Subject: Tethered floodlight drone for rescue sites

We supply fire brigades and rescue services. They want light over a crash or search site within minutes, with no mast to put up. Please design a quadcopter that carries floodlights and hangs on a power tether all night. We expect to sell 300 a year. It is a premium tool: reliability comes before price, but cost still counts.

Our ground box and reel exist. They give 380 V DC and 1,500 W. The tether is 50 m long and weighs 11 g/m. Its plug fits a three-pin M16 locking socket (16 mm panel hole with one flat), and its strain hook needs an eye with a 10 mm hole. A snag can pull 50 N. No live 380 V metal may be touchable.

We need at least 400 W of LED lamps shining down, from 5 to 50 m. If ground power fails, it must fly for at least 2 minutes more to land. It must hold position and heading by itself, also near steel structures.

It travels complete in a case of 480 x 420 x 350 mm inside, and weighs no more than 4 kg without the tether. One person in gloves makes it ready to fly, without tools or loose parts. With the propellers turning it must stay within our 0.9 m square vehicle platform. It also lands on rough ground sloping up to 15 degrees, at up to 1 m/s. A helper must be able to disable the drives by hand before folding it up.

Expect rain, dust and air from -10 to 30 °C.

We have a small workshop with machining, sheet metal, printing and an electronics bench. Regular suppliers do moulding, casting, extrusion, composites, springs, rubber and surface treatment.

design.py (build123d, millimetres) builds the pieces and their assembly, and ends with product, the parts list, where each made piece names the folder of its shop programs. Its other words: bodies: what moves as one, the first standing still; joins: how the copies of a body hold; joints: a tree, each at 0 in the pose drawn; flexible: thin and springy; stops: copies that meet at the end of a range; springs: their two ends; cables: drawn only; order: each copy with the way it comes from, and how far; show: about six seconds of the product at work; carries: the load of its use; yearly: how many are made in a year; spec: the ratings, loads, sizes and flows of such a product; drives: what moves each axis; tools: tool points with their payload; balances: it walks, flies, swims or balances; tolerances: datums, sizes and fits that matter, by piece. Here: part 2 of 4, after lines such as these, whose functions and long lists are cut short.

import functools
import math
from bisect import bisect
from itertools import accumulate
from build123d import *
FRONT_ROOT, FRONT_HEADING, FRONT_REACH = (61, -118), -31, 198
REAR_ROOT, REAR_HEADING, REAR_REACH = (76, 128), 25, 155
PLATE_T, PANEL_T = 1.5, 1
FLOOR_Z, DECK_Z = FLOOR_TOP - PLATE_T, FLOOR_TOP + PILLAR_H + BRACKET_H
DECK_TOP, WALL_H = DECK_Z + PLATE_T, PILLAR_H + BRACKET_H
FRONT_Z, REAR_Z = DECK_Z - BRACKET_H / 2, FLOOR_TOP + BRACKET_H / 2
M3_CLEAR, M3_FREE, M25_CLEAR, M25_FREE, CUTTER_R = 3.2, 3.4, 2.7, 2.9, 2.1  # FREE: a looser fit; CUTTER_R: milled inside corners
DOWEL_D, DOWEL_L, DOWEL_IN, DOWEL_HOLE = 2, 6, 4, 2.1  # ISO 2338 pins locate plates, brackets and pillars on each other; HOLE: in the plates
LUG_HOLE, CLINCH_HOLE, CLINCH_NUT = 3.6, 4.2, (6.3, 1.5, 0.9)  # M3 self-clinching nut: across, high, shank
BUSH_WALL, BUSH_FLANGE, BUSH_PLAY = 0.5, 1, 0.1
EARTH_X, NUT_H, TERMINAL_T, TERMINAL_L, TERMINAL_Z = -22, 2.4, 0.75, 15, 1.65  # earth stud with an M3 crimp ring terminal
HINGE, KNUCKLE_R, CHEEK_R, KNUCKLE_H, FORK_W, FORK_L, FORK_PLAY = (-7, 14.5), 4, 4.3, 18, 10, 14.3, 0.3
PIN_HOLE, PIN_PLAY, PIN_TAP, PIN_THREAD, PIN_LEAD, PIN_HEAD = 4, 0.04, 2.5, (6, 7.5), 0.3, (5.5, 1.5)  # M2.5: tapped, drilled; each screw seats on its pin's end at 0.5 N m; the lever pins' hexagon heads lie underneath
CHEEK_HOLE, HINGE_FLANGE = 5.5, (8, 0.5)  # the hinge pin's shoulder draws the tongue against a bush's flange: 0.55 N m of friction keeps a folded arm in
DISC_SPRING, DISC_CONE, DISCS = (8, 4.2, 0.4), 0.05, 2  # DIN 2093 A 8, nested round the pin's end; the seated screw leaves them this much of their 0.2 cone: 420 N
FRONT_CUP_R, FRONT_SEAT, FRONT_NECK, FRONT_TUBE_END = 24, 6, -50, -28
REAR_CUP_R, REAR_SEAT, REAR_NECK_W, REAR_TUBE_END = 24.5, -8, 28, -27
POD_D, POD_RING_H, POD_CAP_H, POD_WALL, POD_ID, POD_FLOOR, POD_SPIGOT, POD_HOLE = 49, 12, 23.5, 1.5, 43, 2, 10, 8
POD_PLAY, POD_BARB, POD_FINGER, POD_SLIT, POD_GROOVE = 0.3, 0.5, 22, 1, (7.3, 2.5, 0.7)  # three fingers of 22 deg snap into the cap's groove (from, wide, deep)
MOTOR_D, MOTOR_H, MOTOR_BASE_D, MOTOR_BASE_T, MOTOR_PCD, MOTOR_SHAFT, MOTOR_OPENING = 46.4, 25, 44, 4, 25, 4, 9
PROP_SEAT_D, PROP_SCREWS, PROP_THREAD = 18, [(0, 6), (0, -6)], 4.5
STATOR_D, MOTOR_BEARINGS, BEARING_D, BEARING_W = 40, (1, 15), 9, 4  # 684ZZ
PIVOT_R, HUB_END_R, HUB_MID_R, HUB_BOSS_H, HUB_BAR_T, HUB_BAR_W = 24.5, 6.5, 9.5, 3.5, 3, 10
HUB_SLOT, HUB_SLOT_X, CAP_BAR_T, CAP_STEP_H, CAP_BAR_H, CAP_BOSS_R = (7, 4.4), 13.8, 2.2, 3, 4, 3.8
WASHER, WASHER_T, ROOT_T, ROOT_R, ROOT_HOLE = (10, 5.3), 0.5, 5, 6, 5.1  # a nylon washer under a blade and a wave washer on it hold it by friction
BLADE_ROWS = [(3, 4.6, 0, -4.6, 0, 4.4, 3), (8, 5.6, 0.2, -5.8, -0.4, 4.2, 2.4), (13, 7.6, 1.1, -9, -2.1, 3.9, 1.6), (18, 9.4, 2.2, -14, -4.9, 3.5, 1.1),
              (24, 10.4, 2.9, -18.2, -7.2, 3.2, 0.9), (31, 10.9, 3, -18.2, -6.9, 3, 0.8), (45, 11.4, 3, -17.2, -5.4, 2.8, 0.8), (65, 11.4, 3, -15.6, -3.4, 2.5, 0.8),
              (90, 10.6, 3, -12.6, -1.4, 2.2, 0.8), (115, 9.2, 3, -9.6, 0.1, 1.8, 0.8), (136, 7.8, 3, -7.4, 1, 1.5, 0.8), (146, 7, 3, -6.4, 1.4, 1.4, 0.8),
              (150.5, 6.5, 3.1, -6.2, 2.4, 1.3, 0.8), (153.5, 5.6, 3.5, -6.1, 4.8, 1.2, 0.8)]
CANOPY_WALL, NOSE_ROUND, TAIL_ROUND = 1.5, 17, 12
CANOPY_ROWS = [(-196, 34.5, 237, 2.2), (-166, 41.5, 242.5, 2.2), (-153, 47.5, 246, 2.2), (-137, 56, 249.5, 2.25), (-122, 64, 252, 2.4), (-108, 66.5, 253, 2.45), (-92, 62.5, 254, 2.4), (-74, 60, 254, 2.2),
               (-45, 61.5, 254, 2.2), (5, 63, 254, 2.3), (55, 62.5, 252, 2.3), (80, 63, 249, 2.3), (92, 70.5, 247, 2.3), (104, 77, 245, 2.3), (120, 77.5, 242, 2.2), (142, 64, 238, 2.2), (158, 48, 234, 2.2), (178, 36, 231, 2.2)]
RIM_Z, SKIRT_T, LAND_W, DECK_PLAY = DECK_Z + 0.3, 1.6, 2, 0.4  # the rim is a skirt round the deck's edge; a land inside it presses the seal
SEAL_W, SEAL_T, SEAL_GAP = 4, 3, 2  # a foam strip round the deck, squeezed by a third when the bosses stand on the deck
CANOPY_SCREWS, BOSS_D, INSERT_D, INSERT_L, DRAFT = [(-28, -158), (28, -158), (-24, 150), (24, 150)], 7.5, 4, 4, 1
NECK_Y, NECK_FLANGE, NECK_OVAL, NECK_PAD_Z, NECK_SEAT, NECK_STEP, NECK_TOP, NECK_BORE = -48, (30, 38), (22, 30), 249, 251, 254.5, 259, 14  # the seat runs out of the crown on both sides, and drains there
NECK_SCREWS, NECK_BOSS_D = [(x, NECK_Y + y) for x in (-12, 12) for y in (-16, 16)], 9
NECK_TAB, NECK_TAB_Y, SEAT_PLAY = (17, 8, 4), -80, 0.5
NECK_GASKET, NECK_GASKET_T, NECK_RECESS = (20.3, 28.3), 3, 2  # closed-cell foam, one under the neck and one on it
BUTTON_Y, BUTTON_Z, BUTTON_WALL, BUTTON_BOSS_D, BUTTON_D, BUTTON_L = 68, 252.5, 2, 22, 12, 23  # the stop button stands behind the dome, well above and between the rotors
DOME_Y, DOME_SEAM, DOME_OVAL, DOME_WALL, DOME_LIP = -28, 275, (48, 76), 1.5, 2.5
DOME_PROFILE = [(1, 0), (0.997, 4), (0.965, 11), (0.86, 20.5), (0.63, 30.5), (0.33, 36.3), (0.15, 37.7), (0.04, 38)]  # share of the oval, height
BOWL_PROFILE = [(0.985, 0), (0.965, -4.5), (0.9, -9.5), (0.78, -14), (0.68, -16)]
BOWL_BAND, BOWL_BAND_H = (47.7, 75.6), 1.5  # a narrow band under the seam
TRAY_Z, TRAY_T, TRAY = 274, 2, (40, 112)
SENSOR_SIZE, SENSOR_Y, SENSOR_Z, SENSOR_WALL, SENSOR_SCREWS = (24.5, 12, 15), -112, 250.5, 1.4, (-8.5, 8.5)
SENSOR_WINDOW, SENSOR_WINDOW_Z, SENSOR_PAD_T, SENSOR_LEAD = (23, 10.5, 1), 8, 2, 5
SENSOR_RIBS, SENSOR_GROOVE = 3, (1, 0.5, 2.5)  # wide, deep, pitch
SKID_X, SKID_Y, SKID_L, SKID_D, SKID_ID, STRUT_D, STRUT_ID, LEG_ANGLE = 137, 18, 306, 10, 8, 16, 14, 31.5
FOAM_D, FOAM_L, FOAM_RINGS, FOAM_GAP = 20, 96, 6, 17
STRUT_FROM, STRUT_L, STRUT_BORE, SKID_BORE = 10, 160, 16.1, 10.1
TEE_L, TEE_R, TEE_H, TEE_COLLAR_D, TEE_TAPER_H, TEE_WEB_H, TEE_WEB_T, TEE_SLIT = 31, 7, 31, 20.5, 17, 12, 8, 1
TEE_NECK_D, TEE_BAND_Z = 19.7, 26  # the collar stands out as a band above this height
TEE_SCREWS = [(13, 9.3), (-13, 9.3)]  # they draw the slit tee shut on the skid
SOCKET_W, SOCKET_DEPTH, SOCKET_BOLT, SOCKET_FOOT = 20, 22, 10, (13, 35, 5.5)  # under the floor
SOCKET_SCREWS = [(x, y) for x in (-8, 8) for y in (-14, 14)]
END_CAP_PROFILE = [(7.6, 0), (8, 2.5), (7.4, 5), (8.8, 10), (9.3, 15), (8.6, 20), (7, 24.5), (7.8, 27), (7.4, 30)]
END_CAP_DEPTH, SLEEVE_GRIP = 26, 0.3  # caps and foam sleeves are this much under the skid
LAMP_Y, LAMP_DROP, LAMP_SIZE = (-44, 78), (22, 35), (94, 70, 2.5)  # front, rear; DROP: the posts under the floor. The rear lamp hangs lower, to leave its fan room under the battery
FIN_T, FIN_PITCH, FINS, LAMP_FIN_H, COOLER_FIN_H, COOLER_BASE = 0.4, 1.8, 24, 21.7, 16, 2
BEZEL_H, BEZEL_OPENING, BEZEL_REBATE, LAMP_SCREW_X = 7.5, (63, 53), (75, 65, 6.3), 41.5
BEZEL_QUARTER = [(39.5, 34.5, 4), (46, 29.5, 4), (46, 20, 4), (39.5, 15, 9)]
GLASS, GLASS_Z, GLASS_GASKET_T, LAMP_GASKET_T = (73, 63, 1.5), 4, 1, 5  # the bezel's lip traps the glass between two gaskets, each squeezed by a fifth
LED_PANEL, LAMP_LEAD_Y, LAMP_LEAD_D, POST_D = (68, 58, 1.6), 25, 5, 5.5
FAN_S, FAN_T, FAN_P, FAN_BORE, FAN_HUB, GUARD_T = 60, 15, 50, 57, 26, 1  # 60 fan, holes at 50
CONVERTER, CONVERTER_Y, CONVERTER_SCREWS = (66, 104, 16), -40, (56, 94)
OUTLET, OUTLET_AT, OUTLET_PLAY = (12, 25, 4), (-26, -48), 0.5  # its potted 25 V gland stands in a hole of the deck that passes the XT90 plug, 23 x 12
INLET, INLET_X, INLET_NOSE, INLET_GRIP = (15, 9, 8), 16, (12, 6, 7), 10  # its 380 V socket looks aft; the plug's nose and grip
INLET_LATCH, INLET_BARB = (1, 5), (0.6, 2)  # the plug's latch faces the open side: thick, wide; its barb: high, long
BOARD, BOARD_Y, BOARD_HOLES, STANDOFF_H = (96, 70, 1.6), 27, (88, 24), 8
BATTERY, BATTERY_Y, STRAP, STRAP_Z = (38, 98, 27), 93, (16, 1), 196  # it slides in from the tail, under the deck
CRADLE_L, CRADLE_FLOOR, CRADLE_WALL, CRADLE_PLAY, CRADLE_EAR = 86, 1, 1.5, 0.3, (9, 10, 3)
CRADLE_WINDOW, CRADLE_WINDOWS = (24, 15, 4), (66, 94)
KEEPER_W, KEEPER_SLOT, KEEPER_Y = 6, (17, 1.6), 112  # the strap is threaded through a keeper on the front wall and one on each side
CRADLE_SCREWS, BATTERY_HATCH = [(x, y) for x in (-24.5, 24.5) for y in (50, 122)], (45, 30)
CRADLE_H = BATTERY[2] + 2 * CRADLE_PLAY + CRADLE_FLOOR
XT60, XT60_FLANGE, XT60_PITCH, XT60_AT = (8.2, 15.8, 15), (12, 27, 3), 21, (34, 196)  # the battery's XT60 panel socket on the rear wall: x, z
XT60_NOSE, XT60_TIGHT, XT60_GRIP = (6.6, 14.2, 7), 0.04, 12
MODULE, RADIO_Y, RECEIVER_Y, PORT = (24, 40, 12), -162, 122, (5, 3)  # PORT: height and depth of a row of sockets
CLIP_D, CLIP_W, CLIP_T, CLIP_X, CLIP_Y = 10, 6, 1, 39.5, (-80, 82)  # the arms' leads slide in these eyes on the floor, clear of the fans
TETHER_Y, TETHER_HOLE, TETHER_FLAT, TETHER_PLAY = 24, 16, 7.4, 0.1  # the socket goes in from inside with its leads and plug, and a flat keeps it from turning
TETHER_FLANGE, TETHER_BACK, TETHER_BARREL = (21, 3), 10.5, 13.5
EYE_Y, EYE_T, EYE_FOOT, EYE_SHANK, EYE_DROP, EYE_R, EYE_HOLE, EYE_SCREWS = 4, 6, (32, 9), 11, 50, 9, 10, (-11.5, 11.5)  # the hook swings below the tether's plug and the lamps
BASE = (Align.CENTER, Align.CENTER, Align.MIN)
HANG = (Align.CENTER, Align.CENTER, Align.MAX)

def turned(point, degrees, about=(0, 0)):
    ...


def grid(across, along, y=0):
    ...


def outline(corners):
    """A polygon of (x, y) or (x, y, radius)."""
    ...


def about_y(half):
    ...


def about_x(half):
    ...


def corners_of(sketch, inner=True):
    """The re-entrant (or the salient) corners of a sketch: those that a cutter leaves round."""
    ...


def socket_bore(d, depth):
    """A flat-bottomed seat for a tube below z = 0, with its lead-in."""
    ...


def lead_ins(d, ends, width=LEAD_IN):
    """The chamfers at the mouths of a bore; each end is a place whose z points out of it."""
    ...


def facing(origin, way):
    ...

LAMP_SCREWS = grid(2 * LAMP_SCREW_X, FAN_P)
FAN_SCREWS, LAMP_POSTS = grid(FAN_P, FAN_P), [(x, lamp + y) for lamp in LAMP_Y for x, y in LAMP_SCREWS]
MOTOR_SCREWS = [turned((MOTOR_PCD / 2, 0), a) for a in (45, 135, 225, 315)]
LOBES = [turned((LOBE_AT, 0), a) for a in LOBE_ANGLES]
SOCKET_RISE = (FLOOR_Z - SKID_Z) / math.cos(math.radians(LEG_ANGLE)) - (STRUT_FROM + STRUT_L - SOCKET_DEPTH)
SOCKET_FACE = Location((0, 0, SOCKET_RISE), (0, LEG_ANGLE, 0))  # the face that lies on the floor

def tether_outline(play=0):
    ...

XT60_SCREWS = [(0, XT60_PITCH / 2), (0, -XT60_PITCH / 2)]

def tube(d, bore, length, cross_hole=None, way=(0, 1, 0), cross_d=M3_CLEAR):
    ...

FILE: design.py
def make_pod_ring():
    spigot, top = POD_D / 2 - POD_WALL - POD_PLAY, POD_RING_H + POD_SPIGOT
    rise = POD_PLAY + POD_BARB
    root = POD_RING_H + POD_GROOVE[0] - POD_PLAY  # the barb's flank lies on the groove's edge
    with BuildPart() as barb:  # 25 deg to go on, 45 deg to come off
        with BuildSketch(Plane.XZ):
            add(outline([(POD_ID / 2, root), (spigot, root), (spigot + rise, root + rise), (spigot + rise, top - rise / math.tan(math.radians(25))), (spigot, top), (POD_ID / 2, top)]))
        revolve(axis=Axis.Z, revolution_arc=POD_FINGER)
    with BuildPart() as ring:
        with BuildSketch(Plane.XZ):
            add(outline([(POD_HOLE / 2, 0), (POD_D / 2, 0), (POD_D / 2, POD_RING_H), (spigot, POD_RING_H), (spigot, top), (POD_ID / 2, top), (POD_ID / 2, POD_FLOOR), (POD_HOLE / 2, POD_FLOOR)]))
        revolve(axis=Axis.Z)
        with PolarLocations(0, 3):
            add(barb.part)
        for edge in (0, POD_FINGER):
            with Locations((0, 0, POD_RING_H + POD_SLIT)), PolarLocations(spigot, 3, edge):
                Box(6, POD_SLIT, POD_SPIGOT, align=BASE, mode=Mode.SUBTRACT)
        with Locations(*LOBES):
            Hole(M25_FREE / 2, POD_FLOOR)
    return ring.part


def make_pod_cap():
    start, wide, deep = POD_GROOVE
    with BuildPart() as cap:
        Cylinder(POD_D / 2, POD_CAP_H, align=BASE)
        fillet(cap.edges().sort_by(Axis.Z)[-1], POD_WALL)
        Cylinder(POD_D / 2 - POD_WALL, POD_CAP_H - POD_WALL, align=BASE, mode=Mode.SUBTRACT)
        with Locations((0, 0, start)):
            Cylinder(POD_D / 2 - POD_WALL + deep, wide, align=BASE, mode=Mode.SUBTRACT)
    return cap.part


# ================================================================ motor (bought) and propeller
def make_motor_base():
    with BuildPart() as base:
        with BuildSketch():
            Circle(MOTOR_BASE_D / 2)
            with Locations((-MOTOR_BASE_D / 2, 0)):  # the leads leave here
                RectangleRounded(17, 10, 2, mode=Mode.SUBTRACT)
            with Locations(*MOTOR_SCREWS):
                Circle(3 / 2, mode=Mode.SUBTRACT)
        extrude(amount=MOTOR_BASE_T)
        Cylinder(7, MOTOR_BEARINGS[1] + BEARING_W, align=BASE)
        Hole(3.5)
        with Locations((0, 0, MOTOR_BEARINGS[0] + BEARING_W)):
            Cylinder(BEARING_D / 2, 2 * BEARING_W, align=HANG, mode=Mode.SUBTRACT)
        with Locations((0, 0, MOTOR_BEARINGS[1])):
            Cylinder(BEARING_D / 2, BEARING_W, align=BASE, mode=Mode.SUBTRACT)
    return base.part


def make_motor_bearing():
    return tube(BEARING_D, MOTOR_SHAFT + 0.06, BEARING_W)


def make_motor_windings():
    with BuildPart() as coil:
        with BuildSketch(Plane.YZ.offset(9.5)):
            with Locations((0, 13)):
                SlotOverall(13, 2.2, rotation=90)
        with BuildSketch(Plane.YZ.offset(18.6)):
            with Locations((0, 13)):
                SlotOverall(14, 4.2, rotation=90)
        loft()
    with BuildPart() as stator:
        with BuildSketch(Plane.XY.offset(8)):
            Circle(STATOR_D / 2)
            Circle(7, mode=Mode.SUBTRACT)
        extrude(amount=10)
        with PolarLocations(0, 24):
            add(coil.part)
    return stator.part


def make_motor_bell():
    r, seat = MOTOR_D / 2, PROP_SEAT_D / 2
    with BuildPart() as bell:
        with BuildSketch(Plane.XZ):
            add(outline([(0, 0.5), (MOTOR_SHAFT / 2, 0.5), (MOTOR_SHAFT / 2, 19.2), (3, 19.2), (3, 20.2), (seat, 20.2), (seat, 22.6), (20.3, 20.5), (20.3, 5.5), (r - 0.5, 5.5), (r, 6), (r, 18.6), (r - 0.3, 18.9), (r, 19.2),
                         (r, 20.6), (r - 1.4, 22), (seat + 1, 24.2), (seat, MOTOR_H), (MOTOR_SHAFT / 2 - 0.02, MOTOR_H), (MOTOR_SHAFT / 2 - 0.02, MOTOR_H + 5), (0, MOTOR_H + 5)]))
        revolve(axis=Axis.Z)
        with BuildSketch(Plane.XY.offset(19.5)) as windows:  # between four spokes, which fork round a hole at the rim
            Circle(19.8)
            Circle(seat + 1.2, mode=Mode.SUBTRACT)
            with PolarLocations(0, 2, 0, 180):
                Rectangle(MOTOR_D, 4.5, mode=Mode.SUBTRACT)
            with PolarLocations(20, 4):
                Circle(5, mode=Mode.SUBTRACT)
            fillet(windows.vertices(), 1.5)
            with PolarLocations(18.8, 4):
                Circle(2)
        extrude(amount=6, mode=Mode.SUBTRACT)
        with Locations(*[(x, y, MOTOR_H) for x, y in PROP_SCREWS]):
            Hole(3 / 2, PROP_THREAD)
    return bell.part


@functools.cache
def make_hub():
    with BuildPart() as hub:
        with BuildSketch(Plane.XY.offset(HUB_BOSS_H)) as plan:
            Circle(HUB_MID_R)
            Rectangle(2 * PIVOT_R, HUB_BAR_W)
            with GridLocations(2 * PIVOT_R, 0, 2, 1):
                Circle(HUB_END_R)
            fillet(corners_of(plan.sketch_local), 5)
            with GridLocations(2 * HUB_SLOT_X, 0, 2, 1):
                SlotOverall(*HUB_SLOT, mode=Mode.SUBTRACT)
        extrude(amount=HUB_BAR_T)
        Cylinder(PROP_SEAT_D / 2, HUB_BOSS_H, align=BASE)
        Hole(MOTOR_SHAFT / 2)
        add(lead_ins(MOTOR_SHAFT, [Rot(X=180)]), mode=Mode.SUBTRACT)
        with Locations(*PROP_SCREWS, (PIVOT_R, 0), (-PIVOT_R, 0)):
            Hole(M3_CLEAR / 2)
    return hub.part


@functools.cache
def make_hub_cap():
    with BuildPart() as cap:
        with BuildSketch() as plan:
            add(outline([(PIVOT_R, -3), (PIVOT_R, 3), (8, 6.6, 1), (3.5, 4.4), (-3.5, 4.4), (-8, 6.6, 1), (-PIVOT_R, 3), (-PIVOT_R, -3), (-8, -6.6, 1), (-3.5, -4.4), (3.5, -4.4), (8, -6.6, 1)]))
            with GridLocations(2 * PIVOT_R, 0, 2, 1):
                Circle(HUB_END_R)
            fillet(corners_of(plan.sketch_local), 2.2)
        extrude(amount=CAP_BAR_T)
        with BuildSketch() as step:
            add(outline([(PIVOT_R, -2.2), (PIVOT_R, 2.2), (0, 6.2), (-PIVOT_R, 2.2), (-PIVOT_R, -2.2), (0, -6.2)]))
            with GridLocations(2 * PIVOT_R, 0, 2, 1):
                Circle(CAP_BOSS_R)
            fillet(corners_of(step.sketch_local), 2.2)
            add(plan.sketch, mode=Mode.INTERSECT)
        extrude(amount=CAP_STEP_H)
        with BuildSketch() as rib:
            add(outline([(PIVOT_R, -1.4), (PIVOT_R, 1.4), (0, 3.9, 60), (-PIVOT_R, 1.4), (-PIVOT_R, -1.4), (0, -3.9, 60)]))
            with GridLocations(2 * PIVOT_R, 0, 2, 1):
                Circle(CAP_BOSS_R)
            fillet(corners_of(rib.sketch_local), 2.2)
        extrude(amount=CAP_BAR_H)
        with GridLocations(2 * PIVOT_R, 0, 2, 1):
            Hole(M3_CLEAR / 2)
    return cap.part


def aerofoil(x, lead_y, lead_z, trail_y, trail_z, thick, edge):
    """A section with a crowned back and a nearly flat face, between two narrow upright edges."""
    def skin(way, share):
        swell = [(0, 0), (0.08, 0.5), (0.3, 1), (0.65, 0.72), (1, 0)]
        return [Vector(x, lead_y + (trail_y - lead_y) * t, lead_z + (trail_z - lead_z) * t + way * (edge / 2 + share * (thick - edge) * s)) for t, s in swell]

    crown = 0.5 + 0.4 * min((x - BLADE_ROWS[0][0]) / 20, 1)
    back, face = skin(1, crown), skin(-1, 1 - crown)
    return Wire([Edge.make_spline(back), Edge.make_line(back[-1], face[-1]), Edge.make_spline(face[::-1]), Edge.make_line(face[0], back[0])])


@functools.cache
def make_blade_ccw():
    with BuildPart() as blade:
        add(Solid.make_loft([aerofoil(*row) for row in BLADE_ROWS]))
        with BuildSketch():
            Circle(ROOT_R)
        extrude(amount=ROOT_T / 2, both=True, taper=1)
        Hole(ROOT_HOLE / 2)
    return blade.part


def make_blade_cw():
    with BuildPart() as blade:
        add(make_blade_ccw())
        mirror(about=Plane.XZ, mode=Mode.REPLACE)
    return blade.part


# ================================================================ canopy and dome
def arch(y, half, top, n, foot):
    """A section of the canopy: a superellipse over a flat foot."""
    turns = [k * math.pi / 400 for k in range(401)]
    fine = [Vector(half * math.copysign(abs(math.cos(t)) ** (2 / n), math.cos(t)), y, foot + (top - foot) * (abs(math.sin(t)) ** (2 / n) if 0 < k < 400 else 0)) for k, t in enumerate(turns)]
    run = [0, *accumulate((b - a).length for a, b in zip(fine, fine[1:]))]
    spots = [(bisect(run, s := run[-1] * k / 12) - 1, s) for k in range(1, 12)]
    points = [fine[0], *(fine[i] + (fine[i + 1] - fine[i]) * ((s - run[i]) / (run[i + 1] - run[i])) for i, s in spots), fine[-1]]
    ways = [Vector(-0.03, 0, way).normalized() * (run[-1] / 12) for way in (1, -1)]
    return Wire([Edge.make_spline(points, ways, parameters=list(range(13)), scale=False), Edge.make_line(points[-1], points[0])])


def even(rows, count):
    """Rows at even steps, on curves that pass through the given ones and never overshoot them."""
    steps = [math.hypot(b[0] - a[0], b[1] - a[1]) for a, b in zip(rows, rows[1:])]
    rates = [[(v - u) / h for u, v in zip(a, b)] for a, b, h in zip(rows, rows[1:], steps)]
    slopes = [rates[0], *([2 * p * q / (p + q) if p * q > 0 else 0 for p, q in zip(a, b)] for a, b in zip(rates, rates[1:])), rates[-1]]
    out = []
    for i in range(count):
        s, k = i * sum(steps) / (count - 1), 0
        while k < len(steps) - 1 and s > steps[k]:
            s, k = s - steps[k], k + 1
        t, h = s / steps[k], steps[k]
        out.append([(1 + 2 * t) * (1 - t) ** 2 * a + t * (1 - t) ** 2 * h * p + t * t * (3 - 2 * t) * b + t * t * (t - 1) * h * q for a, b, p, q in zip(rows[k], rows[k + 1], slopes[k], slopes[k + 1])])
    return out


def canopy_sections(wall=0.0):
    rows, last = CANOPY_ROWS, len(CANOPY_ROWS) - 1
    slope = lambda k, i: (rows[min(k + 1, last)][i] - rows[max(k - 1, 0)][i]) / (rows[min(k + 1, last)][0] - rows[max(k - 1, 0)][0])
    rows = [(r[0], r[1] - wall * math.hypot(1, slope(k, 1)), r[2] - wall * math.hypot(1, slope(k, 2)), r[3]) for k, r in enumerate(rows)]

    def closed(row, way, depth):
        y, half, top, n = row
        return [(y + way * (wall + (depth - wall) * (0.62 * f**2 + 0.38 * f**5)), half * f, RIM_Z + (top - RIM_Z) * f, n) for f in (0.1, 0.25, 0.4, 0.55, 0.7, 0.82, 0.92, 1)]

    return even(closed(rows[0], 1, NOSE_ROUND) + rows[1:-1] + closed(rows[-1], -1, TAIL_ROUND)[::-1], 52)


@functools.cache
def canopy_body(wall=0.0):
    """The canopy's skin as a solid; with a wall, the room inside it, which reaches below the rim."""
    return Solid.make_loft([arch(*row, RIM_Z - wall / 3) for row in canopy_sections(wall)])


def inside_rim(inset):
    """The canopy's outline in plan as a chain of arcs, drawn in by an even width: skirt, land, deck and seal all follow it."""
    rim = [Vector(*p) for p in about_y([(half, y) for y, half, *_ in canopy_sections()])]
    inward = [Vector(0, 0, 1).cross((p - a).normalized() + (b - p).normalized()).normalized() for a, p, b in zip(rim[-1:] + rim, rim, rim[1:] + rim[:1])]
    points = [p + way * inset for p, way in zip(rim, inward)]
    return Face(Wire([Edge.make_three_point_arc(*(points + points)[k:k + 3]) for k in range(0, len(points), 2)]))


def rim_pad(inset, z, height, draft=DRAFT):
    """An upright body inside the rim that narrows by its draft."""
    with BuildPart() as pad:
        for rise in (0, height):
            with BuildSketch(Plane.XY.offset(z + rise)):
                add(inside_rim(inset + rise * math.tan(math.radians(draft))))
        loft()
    return pad.part


def boss(height, bore):
    """A cored, drafted boss that stands on its free end; the first stretch of its bore is straight."""
    slope = math.tan(math.radians(0.7 * DRAFT))
    with BuildPart() as post:
        with BuildSketch(Plane.XZ):
            add(outline([(bore / 2, 0), (BOSS_D / 2, 0), (BOSS_D / 2 + height * slope, height), (bore / 2 - (height - INSERT_L) * slope, height), (bore / 2, INSERT_L)]))
        revolve(axis=Axis.Z)
    return post.part


def oval_pad(y, z, oval, height, draft):
    """An upright oval that widens by its draft."""
    grow = height * math.tan(math.radians(draft))
    with BuildPart() as pad:
        for level, more in ((z, 0), (z + height, grow)):
            with BuildSketch(Plane.XY.offset(level)), Locations((0, y)):
                Ellipse(oval[0] + more, oval[1] + more)
        loft()
    return pad.part


def sensor_pad(z, margin):
    with BuildPart() as pad:
        with BuildSketch(Plane.XY.offset(z)), Locations((0, SENSOR_Y)):
            Rectangle(SENSOR_SIZE[0] + 2 * margin, SENSOR_SIZE[1] + 2 * margin)
        extrude(amount=10, taper=-2 * DRAFT)
    return pad.part


def button_boss(wall=0.0):
    with BuildPart() as post:
        with BuildSketch(Plane.XY.offset(BUTTON_Z - (BUTTON_WALL if wall else 0))), Locations((0, BUTTON_Y)):
            Circle(BUTTON_BOSS_D / 2 - wall)
        extrude(amount=-8, taper=-2 * DRAFT)
    return post.part


@functools.cache
def canopy_outside():
    """The skin with the seats of neck, sensor and stop button."""
    with BuildPart() as skin:
        add([canopy_body(), button_boss()])
        add([oval_pad(NECK_Y, NECK_SEAT, [v + SEAT_PLAY for v in NECK_FLANGE], 12, 2 * DRAFT), sensor_pad(SENSOR_Z, SEAT_PLAY)], mode=Mode.SUBTRACT)
    return skin.part


@functools.cache
def canopy_inside():
    """The room under the shell, less the land, bosses and pads, with the holes through the seats."""
    with BuildPart() as room:
        add([canopy_body(CANOPY_WALL), button_boss(CANOPY_WALL)])
        add(rim_pad(SKIRT_T + LAND_W, DECK_TOP, 45), mode=Mode.INTERSECT)
        add(rim_pad(SKIRT_T, DECK_Z, PLATE_T + SEAL_GAP))
        add([oval_pad(NECK_Y, NECK_PAD_Z, [v + SEAT_PLAY + 1.7 for v in NECK_FLANGE], 12, 2 * DRAFT), sensor_pad(SENSOR_Z - SENSOR_PAD_T, SEAT_PLAY + 1.7)], mode=Mode.SUBTRACT)
        with Locations(*[(x, y, DECK_TOP) for x, y in CANOPY_SCREWS]):
            add(boss(32, INSERT_D), mode=Mode.SUBTRACT)
        for x, y, z, d in [(0, NECK_Y, NECK_SEAT, NECK_BORE), (0, SENSOR_Y, SENSOR_Z, SENSOR_LEAD), (0, BUTTON_Y, BUTTON_Z, BUTTON_D + 0.2),
                           *[(x, y, NECK_SEAT, M3_FREE) for x, y in NECK_SCREWS], *[(x, SENSOR_Y, SENSOR_Z, 2.5) for x in SENSOR_SCREWS]]:
            with Locations((x, y, z)):
                Cylinder(d / 2, 4, align=HANG)
    return room.part


def make_canopy():
    with BuildPart() as canopy:
        add(canopy_outside())
        add(canopy_inside(), mode=Mode.SUBTRACT)
    return canopy.part


def make_neck():
    with BuildPart() as neck:
        with BuildSketch(Plane.XY.offset(NECK_SEAT)):
            with Locations((0, NECK_Y)):
                Ellipse(*NECK_FLANGE)
        extrude(amount=NECK_STEP - NECK_SEAT)
        with BuildSketch(Plane.XY.offset(NECK_SEAT)):
            with Locations((0, NECK_Y)):
                Ellipse(*NECK_OVAL)
        extrude(amount=NECK_TOP - NECK_SEAT)
        with BuildSketch(Plane.XY.offset(NECK_STEP)):
            with Locations((0, NECK_TAB_Y)):
                RectangleRounded(NECK_TAB[0], NECK_TAB[1], 1)
        extrude(amount=NECK_TAB[2])
        with BuildSketch(Plane.XY.offset(NECK_SEAT)):  # hollow under the flange
            with Locations((0, NECK_Y)):
                Ellipse(NECK_FLANGE[0] - 2, NECK_FLANGE[1] - 2)
                Ellipse(NECK_OVAL[0], NECK_OVAL[1], mode=Mode.SUBTRACT)
        extrude(amount=NECK_STEP - NECK_SEAT - CANOPY_WALL, mode=Mode.SUBTRACT)
        with BuildSketch(Plane.XY.offset(NECK_SEAT)):  # and between the bosses
            with Locations((0, NECK_Y)):
                Ellipse(NECK_OVAL[0] - 4, NECK_OVAL[1] - 4)
                Circle(NECK_BORE / 2 + CANOPY_WALL, mode=Mode.SUBTRACT)
            with Locations(*NECK_SCREWS):
                Circle(NECK_BOSS_D / 2, mode=Mode.SUBTRACT)
        extrude(amount=NECK_TOP - NECK_SEAT - CANOPY_WALL - NECK_RECESS, mode=Mode.SUBTRACT)
        for z in (NECK_SEAT, NECK_TOP - NECK_RECESS):  # the gaskets' seats
            with BuildSketch(Plane.XY.offset(z)), Locations((0, NECK_Y)):
                Ellipse(NECK_GASKET[0] + 0.3, NECK_GASKET[1] + 0.3)
            extrude(amount=NECK_RECESS, mode=Mode.SUBTRACT)
        with Locations((0, NECK_Y, NECK_TOP)):
            Hole(NECK_BORE / 2, 20)
        with Locations(*[(x, y, NECK_TOP) for x, y in NECK_SCREWS]):
            Hole(M3_FREE / 2, 20)
    return neck.part


def make_neck_gasket():
    with BuildPart() as gasket:
        with BuildSketch():
            Ellipse(*NECK_GASKET)
            Circle(NECK_BORE / 2, mode=Mode.SUBTRACT)
            with Locations(*[(x, y - NECK_Y) for x, y in NECK_SCREWS]):
                Circle(M3_FREE / 2, mode=Mode.SUBTRACT)
        extrude(amount=NECK_GASKET_T)
    return gasket.part

@functools.cache
def oval_body(which, wall=0.0):
    """The dome's or the bowl's skin about the seam's centre; with a wall, the room inside it, which reaches past the seam."""
    profile = DOME_PROFILE if which == "dome" else BOWL_PROFILE
    high = profile[-1][1]
    past = math.copysign(wall / 5, -high)
    with BuildPart() as oval:
        for z, across in even([(z, share * DOME_OVAL[0]) for share, z in profile], 14):
            share = across / DOME_OVAL[0]
            with BuildSketch(Plane.XY.offset(past + z * (high - math.copysign(wall, high) - past) / high)):
                Ellipse(share * (DOME_OVAL[0] - wall * 1.1), share * (DOME_OVAL[1] - wall * 1.3))
        loft()
    return oval.part


DOME_POSTS = [(x, y - DOME_Y) for x, y in NECK_SCREWS]


@functools.cache
def dome_inside():
    with BuildPart() as room:
        add(oval_body("dome", DOME_WALL))
        with Locations(*[(x, y, TRAY_Z + TRAY_T - DOME_SEAM) for x, y in DOME_POSTS]):
            add(boss(40, INSERT_D), mode=Mode.SUBTRACT)
    return room.part


def make_dome():
    with BuildPart() as dome:
        add(oval_body("dome"))
        add(dome_inside(), mode=Mode.SUBTRACT)
    return dome.part


BOWL_MOUTH = [v * BOWL_PROFILE[0][0] - 3.3 for v in DOME_OVAL]


@functools.cache
def bowl_inside():
    """The room in the bowl: narrowed at the rim to carry the lip, less the posts, with the holes through the bottom."""
    bottom = BOWL_PROFILE[-1][1]
    with BuildPart() as room:
        add(oval_body("bowl", DOME_WALL))
        add(oval_pad(0, bottom, [v - 0.4 for v in BOWL_MOUTH], -bottom, 1.4 * DRAFT), mode=Mode.INTERSECT)
        with Locations(*[Pos(x, y, TRAY_Z - DOME_SEAM) * Rot(X=180) for x, y in DOME_POSTS]):
            add(boss(-bottom, M3_FREE + 0.4), mode=Mode.SUBTRACT)
        for x, y, d in [(0, NECK_Y - DOME_Y, NECK_BORE), *[(x, y, M3_FREE) for x, y in DOME_POSTS]]:
            with Locations((x, y, bottom)):
                Cylinder(d / 2, 2 * DOME_WALL, align=BASE)
    return room.part


def bowl_lip():
    """The lip that locates the dome."""
    with BuildPart() as lip:
        with BuildSketch():
            Ellipse(DOME_OVAL[0] - DOME_WALL - 0.6, DOME_OVAL[1] - DOME_WALL - 0.8)
            Ellipse(BOWL_MOUTH[0] + 0.2, BOWL_MOUTH[1] + 0.2, mode=Mode.SUBTRACT)
        extrude(amount=DOME_LIP)
    return lip.part


@functools.cache
def bowl_outside():
    with BuildPart() as skin:
        add([oval_body("bowl"), oval_pad(0, -BOWL_BAND_H, BOWL_BAND, BOWL_BAND_H, 2 * DRAFT)])
    return skin.part


def make_dome_bowl():
    with BuildPart() as bowl:
        add(bowl_outside())
        add(bowl_inside(), mode=Mode.SUBTRACT)
        add(bowl_lip())
    return bowl.part


def make_dome_tray():  # carries compass and link antenna
    with BuildPart() as tray:
        with BuildSketch():
            RectangleRounded(*TRAY, 12)
            with Locations(*DOME_POSTS):
                Circle(M3_CLEAR / 2, mode=Mode.SUBTRACT)
            with Locations((0, NECK_Y - DOME_Y)):
                Circle(NECK_BORE / 2, mode=Mode.SUBTRACT)
        extrude(amount=TRAY_T)
    return tray.part


def make_sensor_case():
    w, d, h = SENSOR_SIZE
    with BuildPart() as case:
        Box(w, d, h, align=BASE)
        fillet(case.edges().filter_by(Axis.X).group_by(Axis.Z)[-1], 1.5)
        with Locations((0, 0, h)), GridLocations(0, SENSOR_GROOVE[2], 1, SENSOR_RIBS):
            Box(w, *SENSOR_GROOVE[:2], align=HANG, mode=Mode.SUBTRACT)
        with Locations((0, -d / 2, SENSOR_WINDOW_Z)):
            Box(11, 2 * (d - SENSOR_WALL), 8.5, mode=Mode.SUBTRACT)
        with Locations((0, 0, 0)):
            Hole(SENSOR_LEAD / 2, SENSOR_WINDOW_Z)
        with Locations(*[(x, 0) for x in SENSOR_SCREWS]):
            Hole(0.9, 6)
    return case.part


def make_sensor_window():
    with BuildPart() as window:
        with BuildSketch():
            RectangleRounded(*SENSOR_WINDOW[:2], 0.6)
        extrude(amount=SENSOR_WINDOW[2])
    return window.part


# ================================================================ legs: z runs up the strut, y along the skid
def make_leg_socket():
    half, slope = SOCKET_W / 2, math.tan(math.radians(LEG_ANGLE))
    toe, width, thick = SOCKET_FOOT
    on_face = lambda u, w: turned((u, w), -LEG_ANGLE, (0, SOCKET_RISE))
    with BuildPart() as socket:
        with BuildSketch(Plane.XZ):
            add(outline([(-half, 0, 1), (half, 0, 1), (half, SOCKET_RISE - half * slope), on_face(-toe, 0), on_face(-toe, -thick)]))
        extrude(amount=half, both=True)
        with BuildSketch(Plane.XZ):  # flange
            add(outline([(half, SOCKET_RISE - half * slope), on_face(-toe, 0), on_face(-toe, -thick), (half, SOCKET_RISE - half * slope - thick * math.hypot(1, slope))]))
        extrude(amount=width / 2, both=True)
        add(Rot(X=180) * socket_bore(STRUT_BORE, SOCKET_DEPTH), mode=Mode.SUBTRACT)
        with Locations(facing((0, 0, SOCKET_BOLT), (0, 1, 0))):
            Hole(M3_CLEAR / 2)
        with Locations(*[SOCKET_FACE * Pos(x, y) for x, y in SOCKET_SCREWS]):
            Hole(3 / 2, SOCKET_FOOT[2])
    return socket.part


def make_tee():
    collar = TEE_COLLAR_D / 2
    with BuildPart() as tee:
        with BuildSketch(Plane.XZ):
            Circle(TEE_R)
            add(outline(about_y([turned((TEE_R, 0), -12), (collar + 0.3, TEE_TAPER_H), (collar + 0.3, TEE_H)])))
        extrude(amount=collar + 0.3, both=True)
        with BuildSketch(Plane.XY.offset(TEE_WEB_H)):
            Rectangle(TEE_L, TEE_L)
            Circle(collar, mode=Mode.SUBTRACT)
        extrude(amount=TEE_H, mode=Mode.SUBTRACT)
        with BuildSketch(Plane.XY.offset(TEE_WEB_H)):
            Rectangle(TEE_L, TEE_L)
            Circle(TEE_NECK_D / 2, mode=Mode.SUBTRACT)
        extrude(amount=TEE_BAND_Z - TEE_WEB_H, mode=Mode.SUBTRACT)
        with BuildSketch(Plane.XZ) as end:
            Circle(TEE_R)
            Rectangle(TEE_WEB_T, TEE_WEB_H, align=(Align.CENTER, Align.MIN))
            fillet(corners_of(end.sketch_local), CUTTER_R)
        extrude(amount=TEE_L / 2, both=True)
        with Locations(Plane.XZ):
            Hole(SKID_BORE / 2, TEE_L)
        add(lead_ins(SKID_BORE, [facing((0, way * TEE_L / 2, 0), (0, way, 0)) for way in (1, -1)]), mode=Mode.SUBTRACT)
        add(Pos(Z=TEE_H) * socket_bore(STRUT_BORE, TEE_H - STRUT_FROM), mode=Mode.SUBTRACT)
        Box(TEE_SLIT, 2 * TEE_L, TEE_H, align=BASE, mode=Mode.SUBTRACT)
        for y, z in TEE_SCREWS:
            with Locations(facing((0, y, z), (1, 0, 0))):
                Hole(2.5 / 2, TEE_WEB_T)
                Cylinder(M25_CLEAR / 2, TEE_WEB_T, align=BASE, mode=Mode.SUBTRACT)
    return tee.part


def make_strut():
    return tube(STRUT_D, STRUT_ID, STRUT_L, STRUT_L - SOCKET_DEPTH + SOCKET_BOLT)


def make_skid():
    return tube(SKID_D, SKID_ID, SKID_L)


def make_foam_sleeve():
    with BuildPart() as foam:
        Cylinder(FOAM_D / 2, FOAM_L, align=BASE)
        fillet(foam.edges().filter_by(GeomType.CIRCLE), 1.2)
        with Locations(*[(0, 0, FOAM_L * k / FOAM_RINGS) for k in range(1, FOAM_RINGS)]):
            Torus(FOAM_D / 2, 1.3, mode=Mode.SUBTRACT)
        Hole((SKID_D - SLEEVE_GRIP) / 2)
    return foam.part


def make_end_cap():
    length, bore = END_CAP_PROFILE[-1][1], (SKID_D - SLEEVE_GRIP) / 2
    with BuildPart() as cap:
        with BuildSketch(Plane.XZ):
            with BuildLine():
                for start, stop in ((0, 3), (2, 7), (6, 9)):  # collar, belly, button
                    Spline(*END_CAP_PROFILE[start:stop])
                Polyline(END_CAP_PROFILE[-1], (0, length), (0, END_CAP_DEPTH), (bore, END_CAP_DEPTH), (bore, 0), END_CAP_PROFILE[0])
            make_face()
        revolve(axis=Axis.Z)
    return cap.part


# ================================================================ lamps and supply
def skived(size, fin_h, holes):
    """A heat sink: its fins run along x, between two lands that take the screws."""
    with BuildPart() as sink:
        Box(*size, align=BASE)
        with Locations((0, 0, size[2])), GridLocations(0, FIN_PITCH, 1, FINS):
            Box(size[0], FIN_T, fin_h, align=BASE)
        for d, points in holes.items():
            with Locations(*points):
                Hole(d / 2)
    return sink.part


LAMP_HOLES = {M3_CLEAR: FAN_SCREWS + LAMP_SCREWS, LAMP_LEAD_D: [(0, LAMP_LEAD_Y)]}  # the lead is potted in its hole with silicone
COOLER_SIZE, COOLER_HOLES = (CONVERTER[1], CONVERTER[0], COOLER_BASE), {M3_CLEAR: grid(*CONVERTER_SCREWS[::-1])}


def make_lamp_sink():
    return skived(LAMP_SIZE, LAMP_FIN_H, LAMP_HOLES)


def make_converter_sink():
    return skived(COOLER_SIZE, COOLER_FIN_H, COOLER_HOLES)


def make_lamp_bezel():
    """It lies on the sink with z = 0, and the glass goes in from that side."""
    with BuildPart() as bezel:
        with BuildSketch():
            add(outline(about_y(about_x(BEZEL_QUARTER))))
            RectangleRounded(*BEZEL_OPENING, 3.5, mode=Mode.SUBTRACT)
        extrude(amount=BEZEL_H)
        with BuildSketch():
            RectangleRounded(*BEZEL_REBATE[:2], 4.3)
        extrude(amount=BEZEL_REBATE[2], mode=Mode.SUBTRACT)
        with Locations(*LAMP_SCREWS):
            Hole(M3_CLEAR / 2)
    return bezel.part


def bezel_gasket(opening, radius, thick):
    with BuildPart() as gasket:
        with BuildSketch():
            RectangleRounded(BEZEL_REBATE[0] - 0.2, BEZEL_REBATE[1] - 0.2, 4.3)
            RectangleRounded(*opening, radius, mode=Mode.SUBTRACT)
        extrude(amount=thick)
    return gasket.part


def make_glass_gasket():
    return bezel_gasket(BEZEL_OPENING, 3.5, GLASS_GASKET_T)


def make_lamp_gasket():
    return bezel_gasket([v + 0.6 for v in LED_PANEL[:2]], 2, LAMP_GASKET_T)


def block(size, radius=2, holes=(), hole_d=M3_CLEAR):
    """The case of a bought unit."""
    with BuildPart() as case:
        with BuildSketch():
            RectangleRounded(size[0], size[1], radius)
            if holes:
                with Locations(*holes):
                    Circle(hole_d / 2, mode=Mode.SUBTRACT)
        extrude(amount=size[2])
    return case.part


def make_led_panel():
    with BuildPart() as panel:
        add(block(LED_PANEL, 2, FAN_SCREWS))
        with Locations((0, 0, LED_PANEL[2])), GridLocations(8.5, 8, 6, 5):
            Box(7, 7, 0.8, align=BASE)
        with Locations((0, -LAMP_LEAD_Y)):  # the lead comes through to the pads
            Hole(LAMP_LEAD_D / 2)
    return panel.part


def make_fan_frame():
    with BuildPart() as frame:
        add(block((FAN_S, FAN_S, FAN_T), 4, FAN_SCREWS, 3.5))
        Hole(FAN_BORE / 2)
        Cylinder(FAN_HUB / 2, 2.5, align=BASE)
        with PolarLocations((FAN_BORE + FAN_HUB) / 4, 4):
            Box((FAN_BORE - FAN_HUB) / 2 + 2, 3.5, 2.5, align=BASE)
    return frame.part


def make_fan_rotor():
    with BuildPart() as rotor:
        with Locations((0, 0, 2.9)):
            Cylinder(FAN_HUB / 2, FAN_T - 3.4, align=BASE)
        with Locations((0, 0, 8.7)), PolarLocations(FAN_HUB / 2 + 6, 7):
            Box(16, 15, 1, rotation=(-38, 0, 0))  # turning clockwise, seen from above, the high edge leads and the air goes down
    return rotor.part


def make_fan_guard():
    with BuildPart() as guard:
        with BuildSketch():
            RectangleRounded(FAN_S, FAN_S, 4)
            for inner in range(7, FAN_BORE // 2, 6):
                with BuildSketch(mode=Mode.SUBTRACT):
                    Circle(min(inner + 5, FAN_BORE / 2))
                    Circle(inner, mode=Mode.SUBTRACT)
            with PolarLocations(0, 2, 45, 180):
                Rectangle(FAN_S, 1.5)
            with Locations(*FAN_SCREWS):
                Circle(3.5 / 2, mode=Mode.SUBTRACT)
        extrude(amount=GUARD_T)
    return guard.part


INLET_MOUTH = Pos(INLET_X, CONVERTER[1] / 2 + INLET[2], CONVERTER[2] / 2) * Rot(X=-90)  # on the converter; z points out of it


def inlet_nose(play=0):
    """The plug's nose in section; two cut corners key it."""
    x, y = (v / 2 + play for v in INLET_NOSE[:2])
    return outline(about_y([(x, -y), (x, y - 1.5), (x - 1.5, y)]))


def make_converter():
    with BuildPart() as inlet:
        Box(*INLET, align=HANG)
        with Locations((INLET[0] / 2, 0, 0)):  # the latch hooks behind this rib
            Box(2 * INLET_BARB[0], INLET_LATCH[1], INLET_BARB[1], align=HANG)
        extrude(inlet_nose(0.1), amount=-INLET_NOSE[2], mode=Mode.SUBTRACT)
    with BuildPart() as case:
        add(block(CONVERTER, 3, grid(*CONVERTER_SCREWS)))
        add(INLET_MOUTH * inlet.part)
        with Locations((OUTLET_AT[0], OUTLET_AT[1] - CONVERTER_Y, CONVERTER[2])):
            add(block(OUTLET, 3))
    return case.part


def make_converter_plug():
    (thick, wide), (high, long), side = INLET_LATCH, INLET_BARB, INLET[0] / 2
    arm = side + high
    with BuildPart() as plug:
        add(block((*INLET[:2], INLET_GRIP), 1))
        extrude(inlet_nose(), amount=-INLET_NOSE[2])
        with BuildSketch(Plane.XZ):  # latch
            add(outline([(side, INLET_GRIP), (side, INLET_GRIP - long), (arm, INLET_GRIP - long), (arm, -long), (side, -long), (arm, -2 * long), (arm + thick, -2 * long), (arm + thick, INLET_GRIP)]))
        extrude(amount=wide / 2, both=True)
    return plug.part


def module(size, radius, rows):
    """A boxed unit with rows of keyed sockets: the way that each row faces, and its length."""
    with BuildPart() as case:
        add(block(size, radius))
        for way, length in rows:
            middle = Vector(*[w * v / 2 for w, v in zip(way, size)]) + (0, 0, size[2] / 2)
            with Locations(Plane(middle, (1, 0, 0) if way[1] else (0, 1, 0), way)):
                Box(length, *PORT, align=HANG, mode=Mode.SUBTRACT)
    return case.part


def make_tether_eye():
    w, h = EYE_FOOT
    with BuildPart() as eye:
        with BuildSketch() as plan:
            Rectangle(w, h, align=(Align.CENTER, Align.MAX))
            with Locations((0, -EYE_DROP)):
                Circle(EYE_R)
                Rectangle(EYE_SHANK, EYE_DROP, align=(Align.CENTER, Align.MIN))
            fillet(corners_of(plan.sketch_local), CUTTER_R + 0.4)
            with Locations((0, -EYE_DROP)):
                Circle(EYE_HOLE / 2, mode=Mode.SUBTRACT)
        extrude(amount=EYE_T / 2, both=True)
        with Locations(*[facing((x, 0, 0), (0, 1, 0)) for x in EYE_SCREWS]):
            Hole(3 / 2, 2 * h)
    return eye.part


def make_power_board():
    return block(BOARD, 3, grid(*BOARD_HOLES))


CRADLE_W, CRADLE_FROM = BATTERY[0] + 2 * (CRADLE_PLAY + CRADLE_WALL), BATTERY_Y - BATTERY[1] / 2 - CRADLE_WALL


def make_battery_cradle():
    """A trough under the deck, open toward the tail; z = 0 is the deck's underside."""
    front = (Align.CENTER, Align.MIN, Align.MAX)
    with BuildPart() as cradle:
        with BuildSketch(), Locations(*CRADLE_SCREWS):
            RectangleRounded(*CRADLE_EAR[:2], 2)
            Circle(M3_FREE / 2, mode=Mode.SUBTRACT)
        extrude(amount=-CRADLE_EAR[2])
        with Locations((0, CRADLE_FROM, 0)):
            Box(CRADLE_W, CRADLE_L, CRADLE_H, align=front)
        with Locations((0, CRADLE_FROM + CRADLE_WALL, 0)):
            Box(CRADLE_W - 2 * CRADLE_WALL, CRADLE_L, CRADLE_H - CRADLE_FLOOR, align=front, mode=Mode.SUBTRACT)
        with BuildSketch(Plane.YZ), Locations(*[(y, -CRADLE_H / 2) for y in CRADLE_WINDOWS]):
            RectangleRounded(*CRADLE_WINDOW)
        extrude(amount=CRADLE_W, both=True, mode=Mode.SUBTRACT)
        for x, y, way in ((0, CRADLE_FROM, (0, -1, 0)), (CRADLE_W / 2, KEEPER_Y, (1, 0, 0)), (-CRADLE_W / 2, KEEPER_Y, (-1, 0, 0))):
            with Locations(Plane((x, y, STRAP_Z - DECK_Z), (0, 0, 1), way)):  # keepers
                Box(KEEPER_SLOT[0] + 2 * CRADLE_WALL, KEEPER_W, KEEPER_SLOT[1] + CRADLE_WALL, align=BASE)
                Box(KEEPER_SLOT[0], KEEPER_W, KEEPER_SLOT[1], align=BASE, mode=Mode.SUBTRACT)
    return cradle.part


def make_strap():
    """It runs through the cradle's keepers, round its front wall and the battery's rear end."""
    length = BATTERY[1] + CRADLE_WALL
    with BuildPart() as strap:
        with BuildSketch(), Locations((0, CRADLE_FROM + length / 2)):
            RectangleRounded(CRADLE_W + 2 * STRAP[1], length + 2 * STRAP[1], STRAP[1])
            Rectangle(CRADLE_W, length, mode=Mode.SUBTRACT)
        extrude(amount=STRAP[0] / 2, both=True)
    return strap.part


def make_battery_socket():
    """Its flange lies on the wall's inner face at z = 0, and its mouth looks out along -z."""
    with BuildPart() as socket:
        add(block(XT60_FLANGE, 3, XT60_SCREWS, 2.5))
        with Locations((0, 0, -PANEL_T)):
            add(block(XT60, 1))
            add(block(XT60_NOSE, 1), mode=Mode.SUBTRACT)
    return socket.part


def make_battery_plug():
    with BuildPart() as plug:
        add(block((XT60_NOSE[0] + XT60_TIGHT, *XT60_NOSE[1:]), 1))
        with Locations((0, 0, -XT60_GRIP)):
            add(block((*XT60[:2], XT60_GRIP), 1))
    return plug.part


def make_tether_socket():
    """Its flange lies on the beam at z = 0, and its threaded barrel looks down through the floor."""
    with BuildPart() as socket:
        Cylinder(TETHER_FLANGE[0] / 2, TETHER_FLANGE[1], align=BASE)
        Cylinder(TETHER_HOLE / 2, TETHER_BACK, align=BASE)
        extrude(tether_outline(), amount=-TETHER_BARREL)
        with Locations((0, 0, -TETHER_BARREL)):
            Cylinder(TETHER_HOLE / 2 - 2, 6, align=BASE, mode=Mode.SUBTRACT)
    return socket.part


def panel_fitting(d, head_d, head_h, length):
    """A round button: its head stands on z = 0, its threaded barrel hangs below."""
    with BuildPart() as fitting:
        Cylinder(head_d / 2, head_h, align=BASE)
        Cylinder(d / 2, length, align=HANG)
        with Locations((0, 0, head_h)):
            Cylinder(d / 2 - 1.5, 0.6, align=HANG, mode=Mode.SUBTRACT)
    return fitting.part


def cable_bush(hole, length):
    """A flanged nylon liner, bonded into its hole."""
    with BuildPart() as bush:
        Cylinder(hole / 2 + BUSH_FLANGE, BUSH_FLANGE, align=BASE)
        Cylinder((hole - BUSH_PLAY) / 2, length, align=HANG)
        Hole(hole / 2 - BUSH_WALL)
    return bush.part


def make_cable_clip():
    with BuildPart() as clip:
        with BuildSketch(Plane.XZ):
            Rectangle(CLIP_D + 2 * CLIP_T, 2 * CLIP_T, align=(Align.CENTER, Align.MIN))
            with Locations((0, CLIP_D / 2 + 2 * CLIP_T)):
                Circle(CLIP_D / 2 + CLIP_T)
                Circle(CLIP_D / 2, mode=Mode.SUBTRACT)
        extrude(amount=CLIP_W / 2, both=True)
    return clip.part


def make_hinge_bush():
    with BuildPart() as bush:
        Cylinder(HINGE_FLANGE[0] / 2, HINGE_FLANGE[1], align=HANG)
        Cylinder(CHEEK_HOLE / 2, (KNUCKLE_H - FORK_W) / 2, align=BASE)
        Hole(PIN_HOLE / 2)
    return bush.part


def make_disc_spring():
    outer, inner, thick = DISC_SPRING
    with BuildPart() as disc:
        with BuildSketch(Plane.XZ):
            add(outline([(outer / 2, 0), (outer / 2, thick), (inner / 2, thick + DISC_CONE), (inner / 2, DISC_CONE)]))
        revolve(axis=Axis.Z)
    return disc.part


def make_earth_terminal():
    with BuildPart() as terminal:
        with BuildSketch():
            Circle(5.7 / 2)
            Rectangle(6, 2.8, align=(Align.MIN, Align.CENTER))
            Circle(M3_CLEAR / 2, mode=Mode.SUBTRACT)
        extrude(amount=TERMINAL_T)
        with BuildSketch(Plane.YZ.offset(TERMINAL_L)), Locations((0, TERMINAL_Z)):
            Circle(4.3 / 2)
        extrude(amount=-10)
    return terminal.part


def puck(d, h, radius=2):
    with BuildPart() as body:
        Cylinder(d / 2, h, align=BASE)
        fillet(body.edges().sort_by(Axis.Z)[-1], radius)
    return body.part


# ================================================================ standard parts
def screw(d, length, head):
    size = {("button", 3): (5.7, 1.65, 2), ("button", 2.5): (4.7, 1.4, 1.5), ("socket", 3): (5.5, 3, 2.5), ("low", 2.5): (4.5, 0.9, 1.5), ("button", 2.2): (4.2, 1.8, 1.5), ("flanged", 2.5): (5.7, 1.5, 1.5)}
    across, high, key = size[head, d]
    with BuildPart() as bolt:
        with BuildSketch(Plane.XZ):
            with BuildLine():
                Polyline((across * 0.24, high), (0, high), (0, -length), (d * 0.38, -length), (d / 2, d * 0.12 - length), (d / 2, 0), (across / 2, 0), (across / 2, 0.25))
                if head in ("button", "flanged"):
                    RadiusArc((across / 2, 0.25), (across * 0.24, high), -across / 2)
                else:
                    Polyline((across / 2, 0.25), (across / 2, high - 0.3), (across / 2 - 0.3, high), (across * 0.24, high))
            make_face()
        revolve(axis=Axis.Z)
        with BuildSketch(Plane.XY.offset(high)):
            RegularPolygon(key / 2, 6, major_radius=False)
        extrude(amount=-0.6 * high, mode=Mode.SUBTRACT)
    return bolt.part


def make_insert():
    with BuildPart() as insert:
        Cylinder(INSERT_D / 2, INSERT_L, align=HANG)
        Hole(3 / 2)
    return insert.part


def make_dowel():
    with BuildPart() as dowel:
        Cylinder(DOWEL_D / 2, DOWEL_L, align=BASE)
        chamfer(dowel.edges().filter_by(GeomType.CIRCLE), 0.2)
    return dowel.part


def press_nut(across, high, shank):
    with BuildPart() as body:
        Cylinder(across / 2, high, align=BASE)
        Cylinder(CLINCH_HOLE / 2, shank, align=HANG)
        Hole(3 / 2)
    return body.part


def nut(d, flats, high, collar=0.0):
    with BuildPart() as body:
        with BuildSketch():
            RegularPolygon(flats / 2, 6, major_radius=False)
        extrude(amount=high)
        if collar:
            Cylinder(flats / 2 - 0.2, high + collar, align=BASE)
        Hole(d / 2)
    return body.part


# ================================================================ where every copy stands, on which body, and in which order it goes in
PLACES, BODIES, JOINS, JOINTS, DRIVES, STOPS, SPRINGS, CABLES = {}, {"frame": []}, [], [], [], [], [], []
FLIP = Rot(X=180)


def xyz(place, *point):
    return [round(v, 3) for v in (place * Pos(*point)).position]


def toward(place, *way):
    return [round(v, 5) for v in (place * Pos(*way)).position - place.position]


def put(piece, places, body="frame"):
    """Registers copies of a piece and gives their names."""
    names = []
    for place in places if isinstance(places, list) else [places]:
        PLACES.setdefault(piece, []).append(place)
        names.append(f"{piece}-{len(PLACES[piece])}")
    BODIES.setdefault(body, []).extend(names)
    return names


def fit(steps, piece, places, body="frame", way=(0, 0, 1), travel=70):
    """Registers copies, and the step in which they come in along a direction of their own."""
    names = put(piece, places, body)
    steps.append({"put": names, "from": toward(places[0] if isinstance(places, list) else places, *way), "travel": travel})
    return names if isinstance(places, list) else names[0]


def bring(steps, name, group, way, travel):
    steps += [{"group": name, "steps": group}, {"put": [f"@{name}"], "from": list(way), "travel": travel}]


def spots(base, points, z, down=False):
    return [base * Pos(x, y, z) * (FLIP if down else Pos()) for x, y in points]


def cable(d, finish, *points):
    """Each point is (x, y, z) on the frame or (body, position); a direction may follow, else the cable takes the mean of the ways from the last point and to the next."""
    marks = [("frame", Vector(p[:3]), p[3:]) if not isinstance(p[0], str) else (p[0], Vector(p[1]), p[2:]) for p in points]
    through = []
    for k, (body, at, way) in enumerate(marks):
        before, after = marks[max(k - 1, 0)][1], marks[min(k + 1, len(marks) - 1)][1]
        heading = Vector(way[0]) if way else sum((leg.normalized() for leg in (at - before, after - at) if leg.length), Vector())
        through.append([body, [round(v, 2) for v in at], [round(v, 3) for v in heading.normalized()]])
    CABLES.append({"d": d, "finish": finish, "through": through})


WORLD = Pos()


def corner_frames(corner):
    """The fold joint (its hinge on the side to which the arm folds), the motor housing and the motor of a corner."""
    front, side = corner.startswith("front"), 1 if corner.endswith("right") else -1
    (x, y), heading, reach, z = (FRONT_ROOT, FRONT_HEADING, FRONT_REACH, FRONT_Z) if front else (REAR_ROOT, REAR_HEADING, REAR_REACH, REAR_Z)
    root = Location((side * x, y, z), heading if side > 0 else 180 - heading)
    housing = root * Pos(X=reach)
    return root if front == (side > 0) else root * FLIP, housing, housing * (Pos(Z=FRONT_SEAT) if front else Pos(Z=REAR_SEAT) * FLIP)


def upright(place, *point):
    return Pos(*xyz(place, *point, 0))


def pin_through(steps, pin, place, top, body):
    """The pin goes in from below, and its screw from above."""
    name = fit(steps, pin, place, body, (0, 0, -1), 40)
    if pin == "Hinge pin":
        for k in range(DISCS):
            fit(steps, "Disc spring", place * Pos(Z=KNUCKLE_H / 2 + k * DISC_SPRING[2]), body, travel=15)
    fit(steps, "Pin screw", place * Pos(Z=top), body, travel=30)
    return name


def dowels(steps, into, points, z, way):
    """Presses pins into the upper (way 1) or the lower face of a piece."""
    names = fit(steps, "Dowel", [facing((x, y, z - way * DOWEL_IN), (0, 0, way)) for x, y in points], travel=15)
    JOINS.extend([name, into, "press"] for name in names)


def at_corner(corner, points):
    return [xyz(corner_frames(corner)[0], x, y, 0)[:2] for x, y in points]
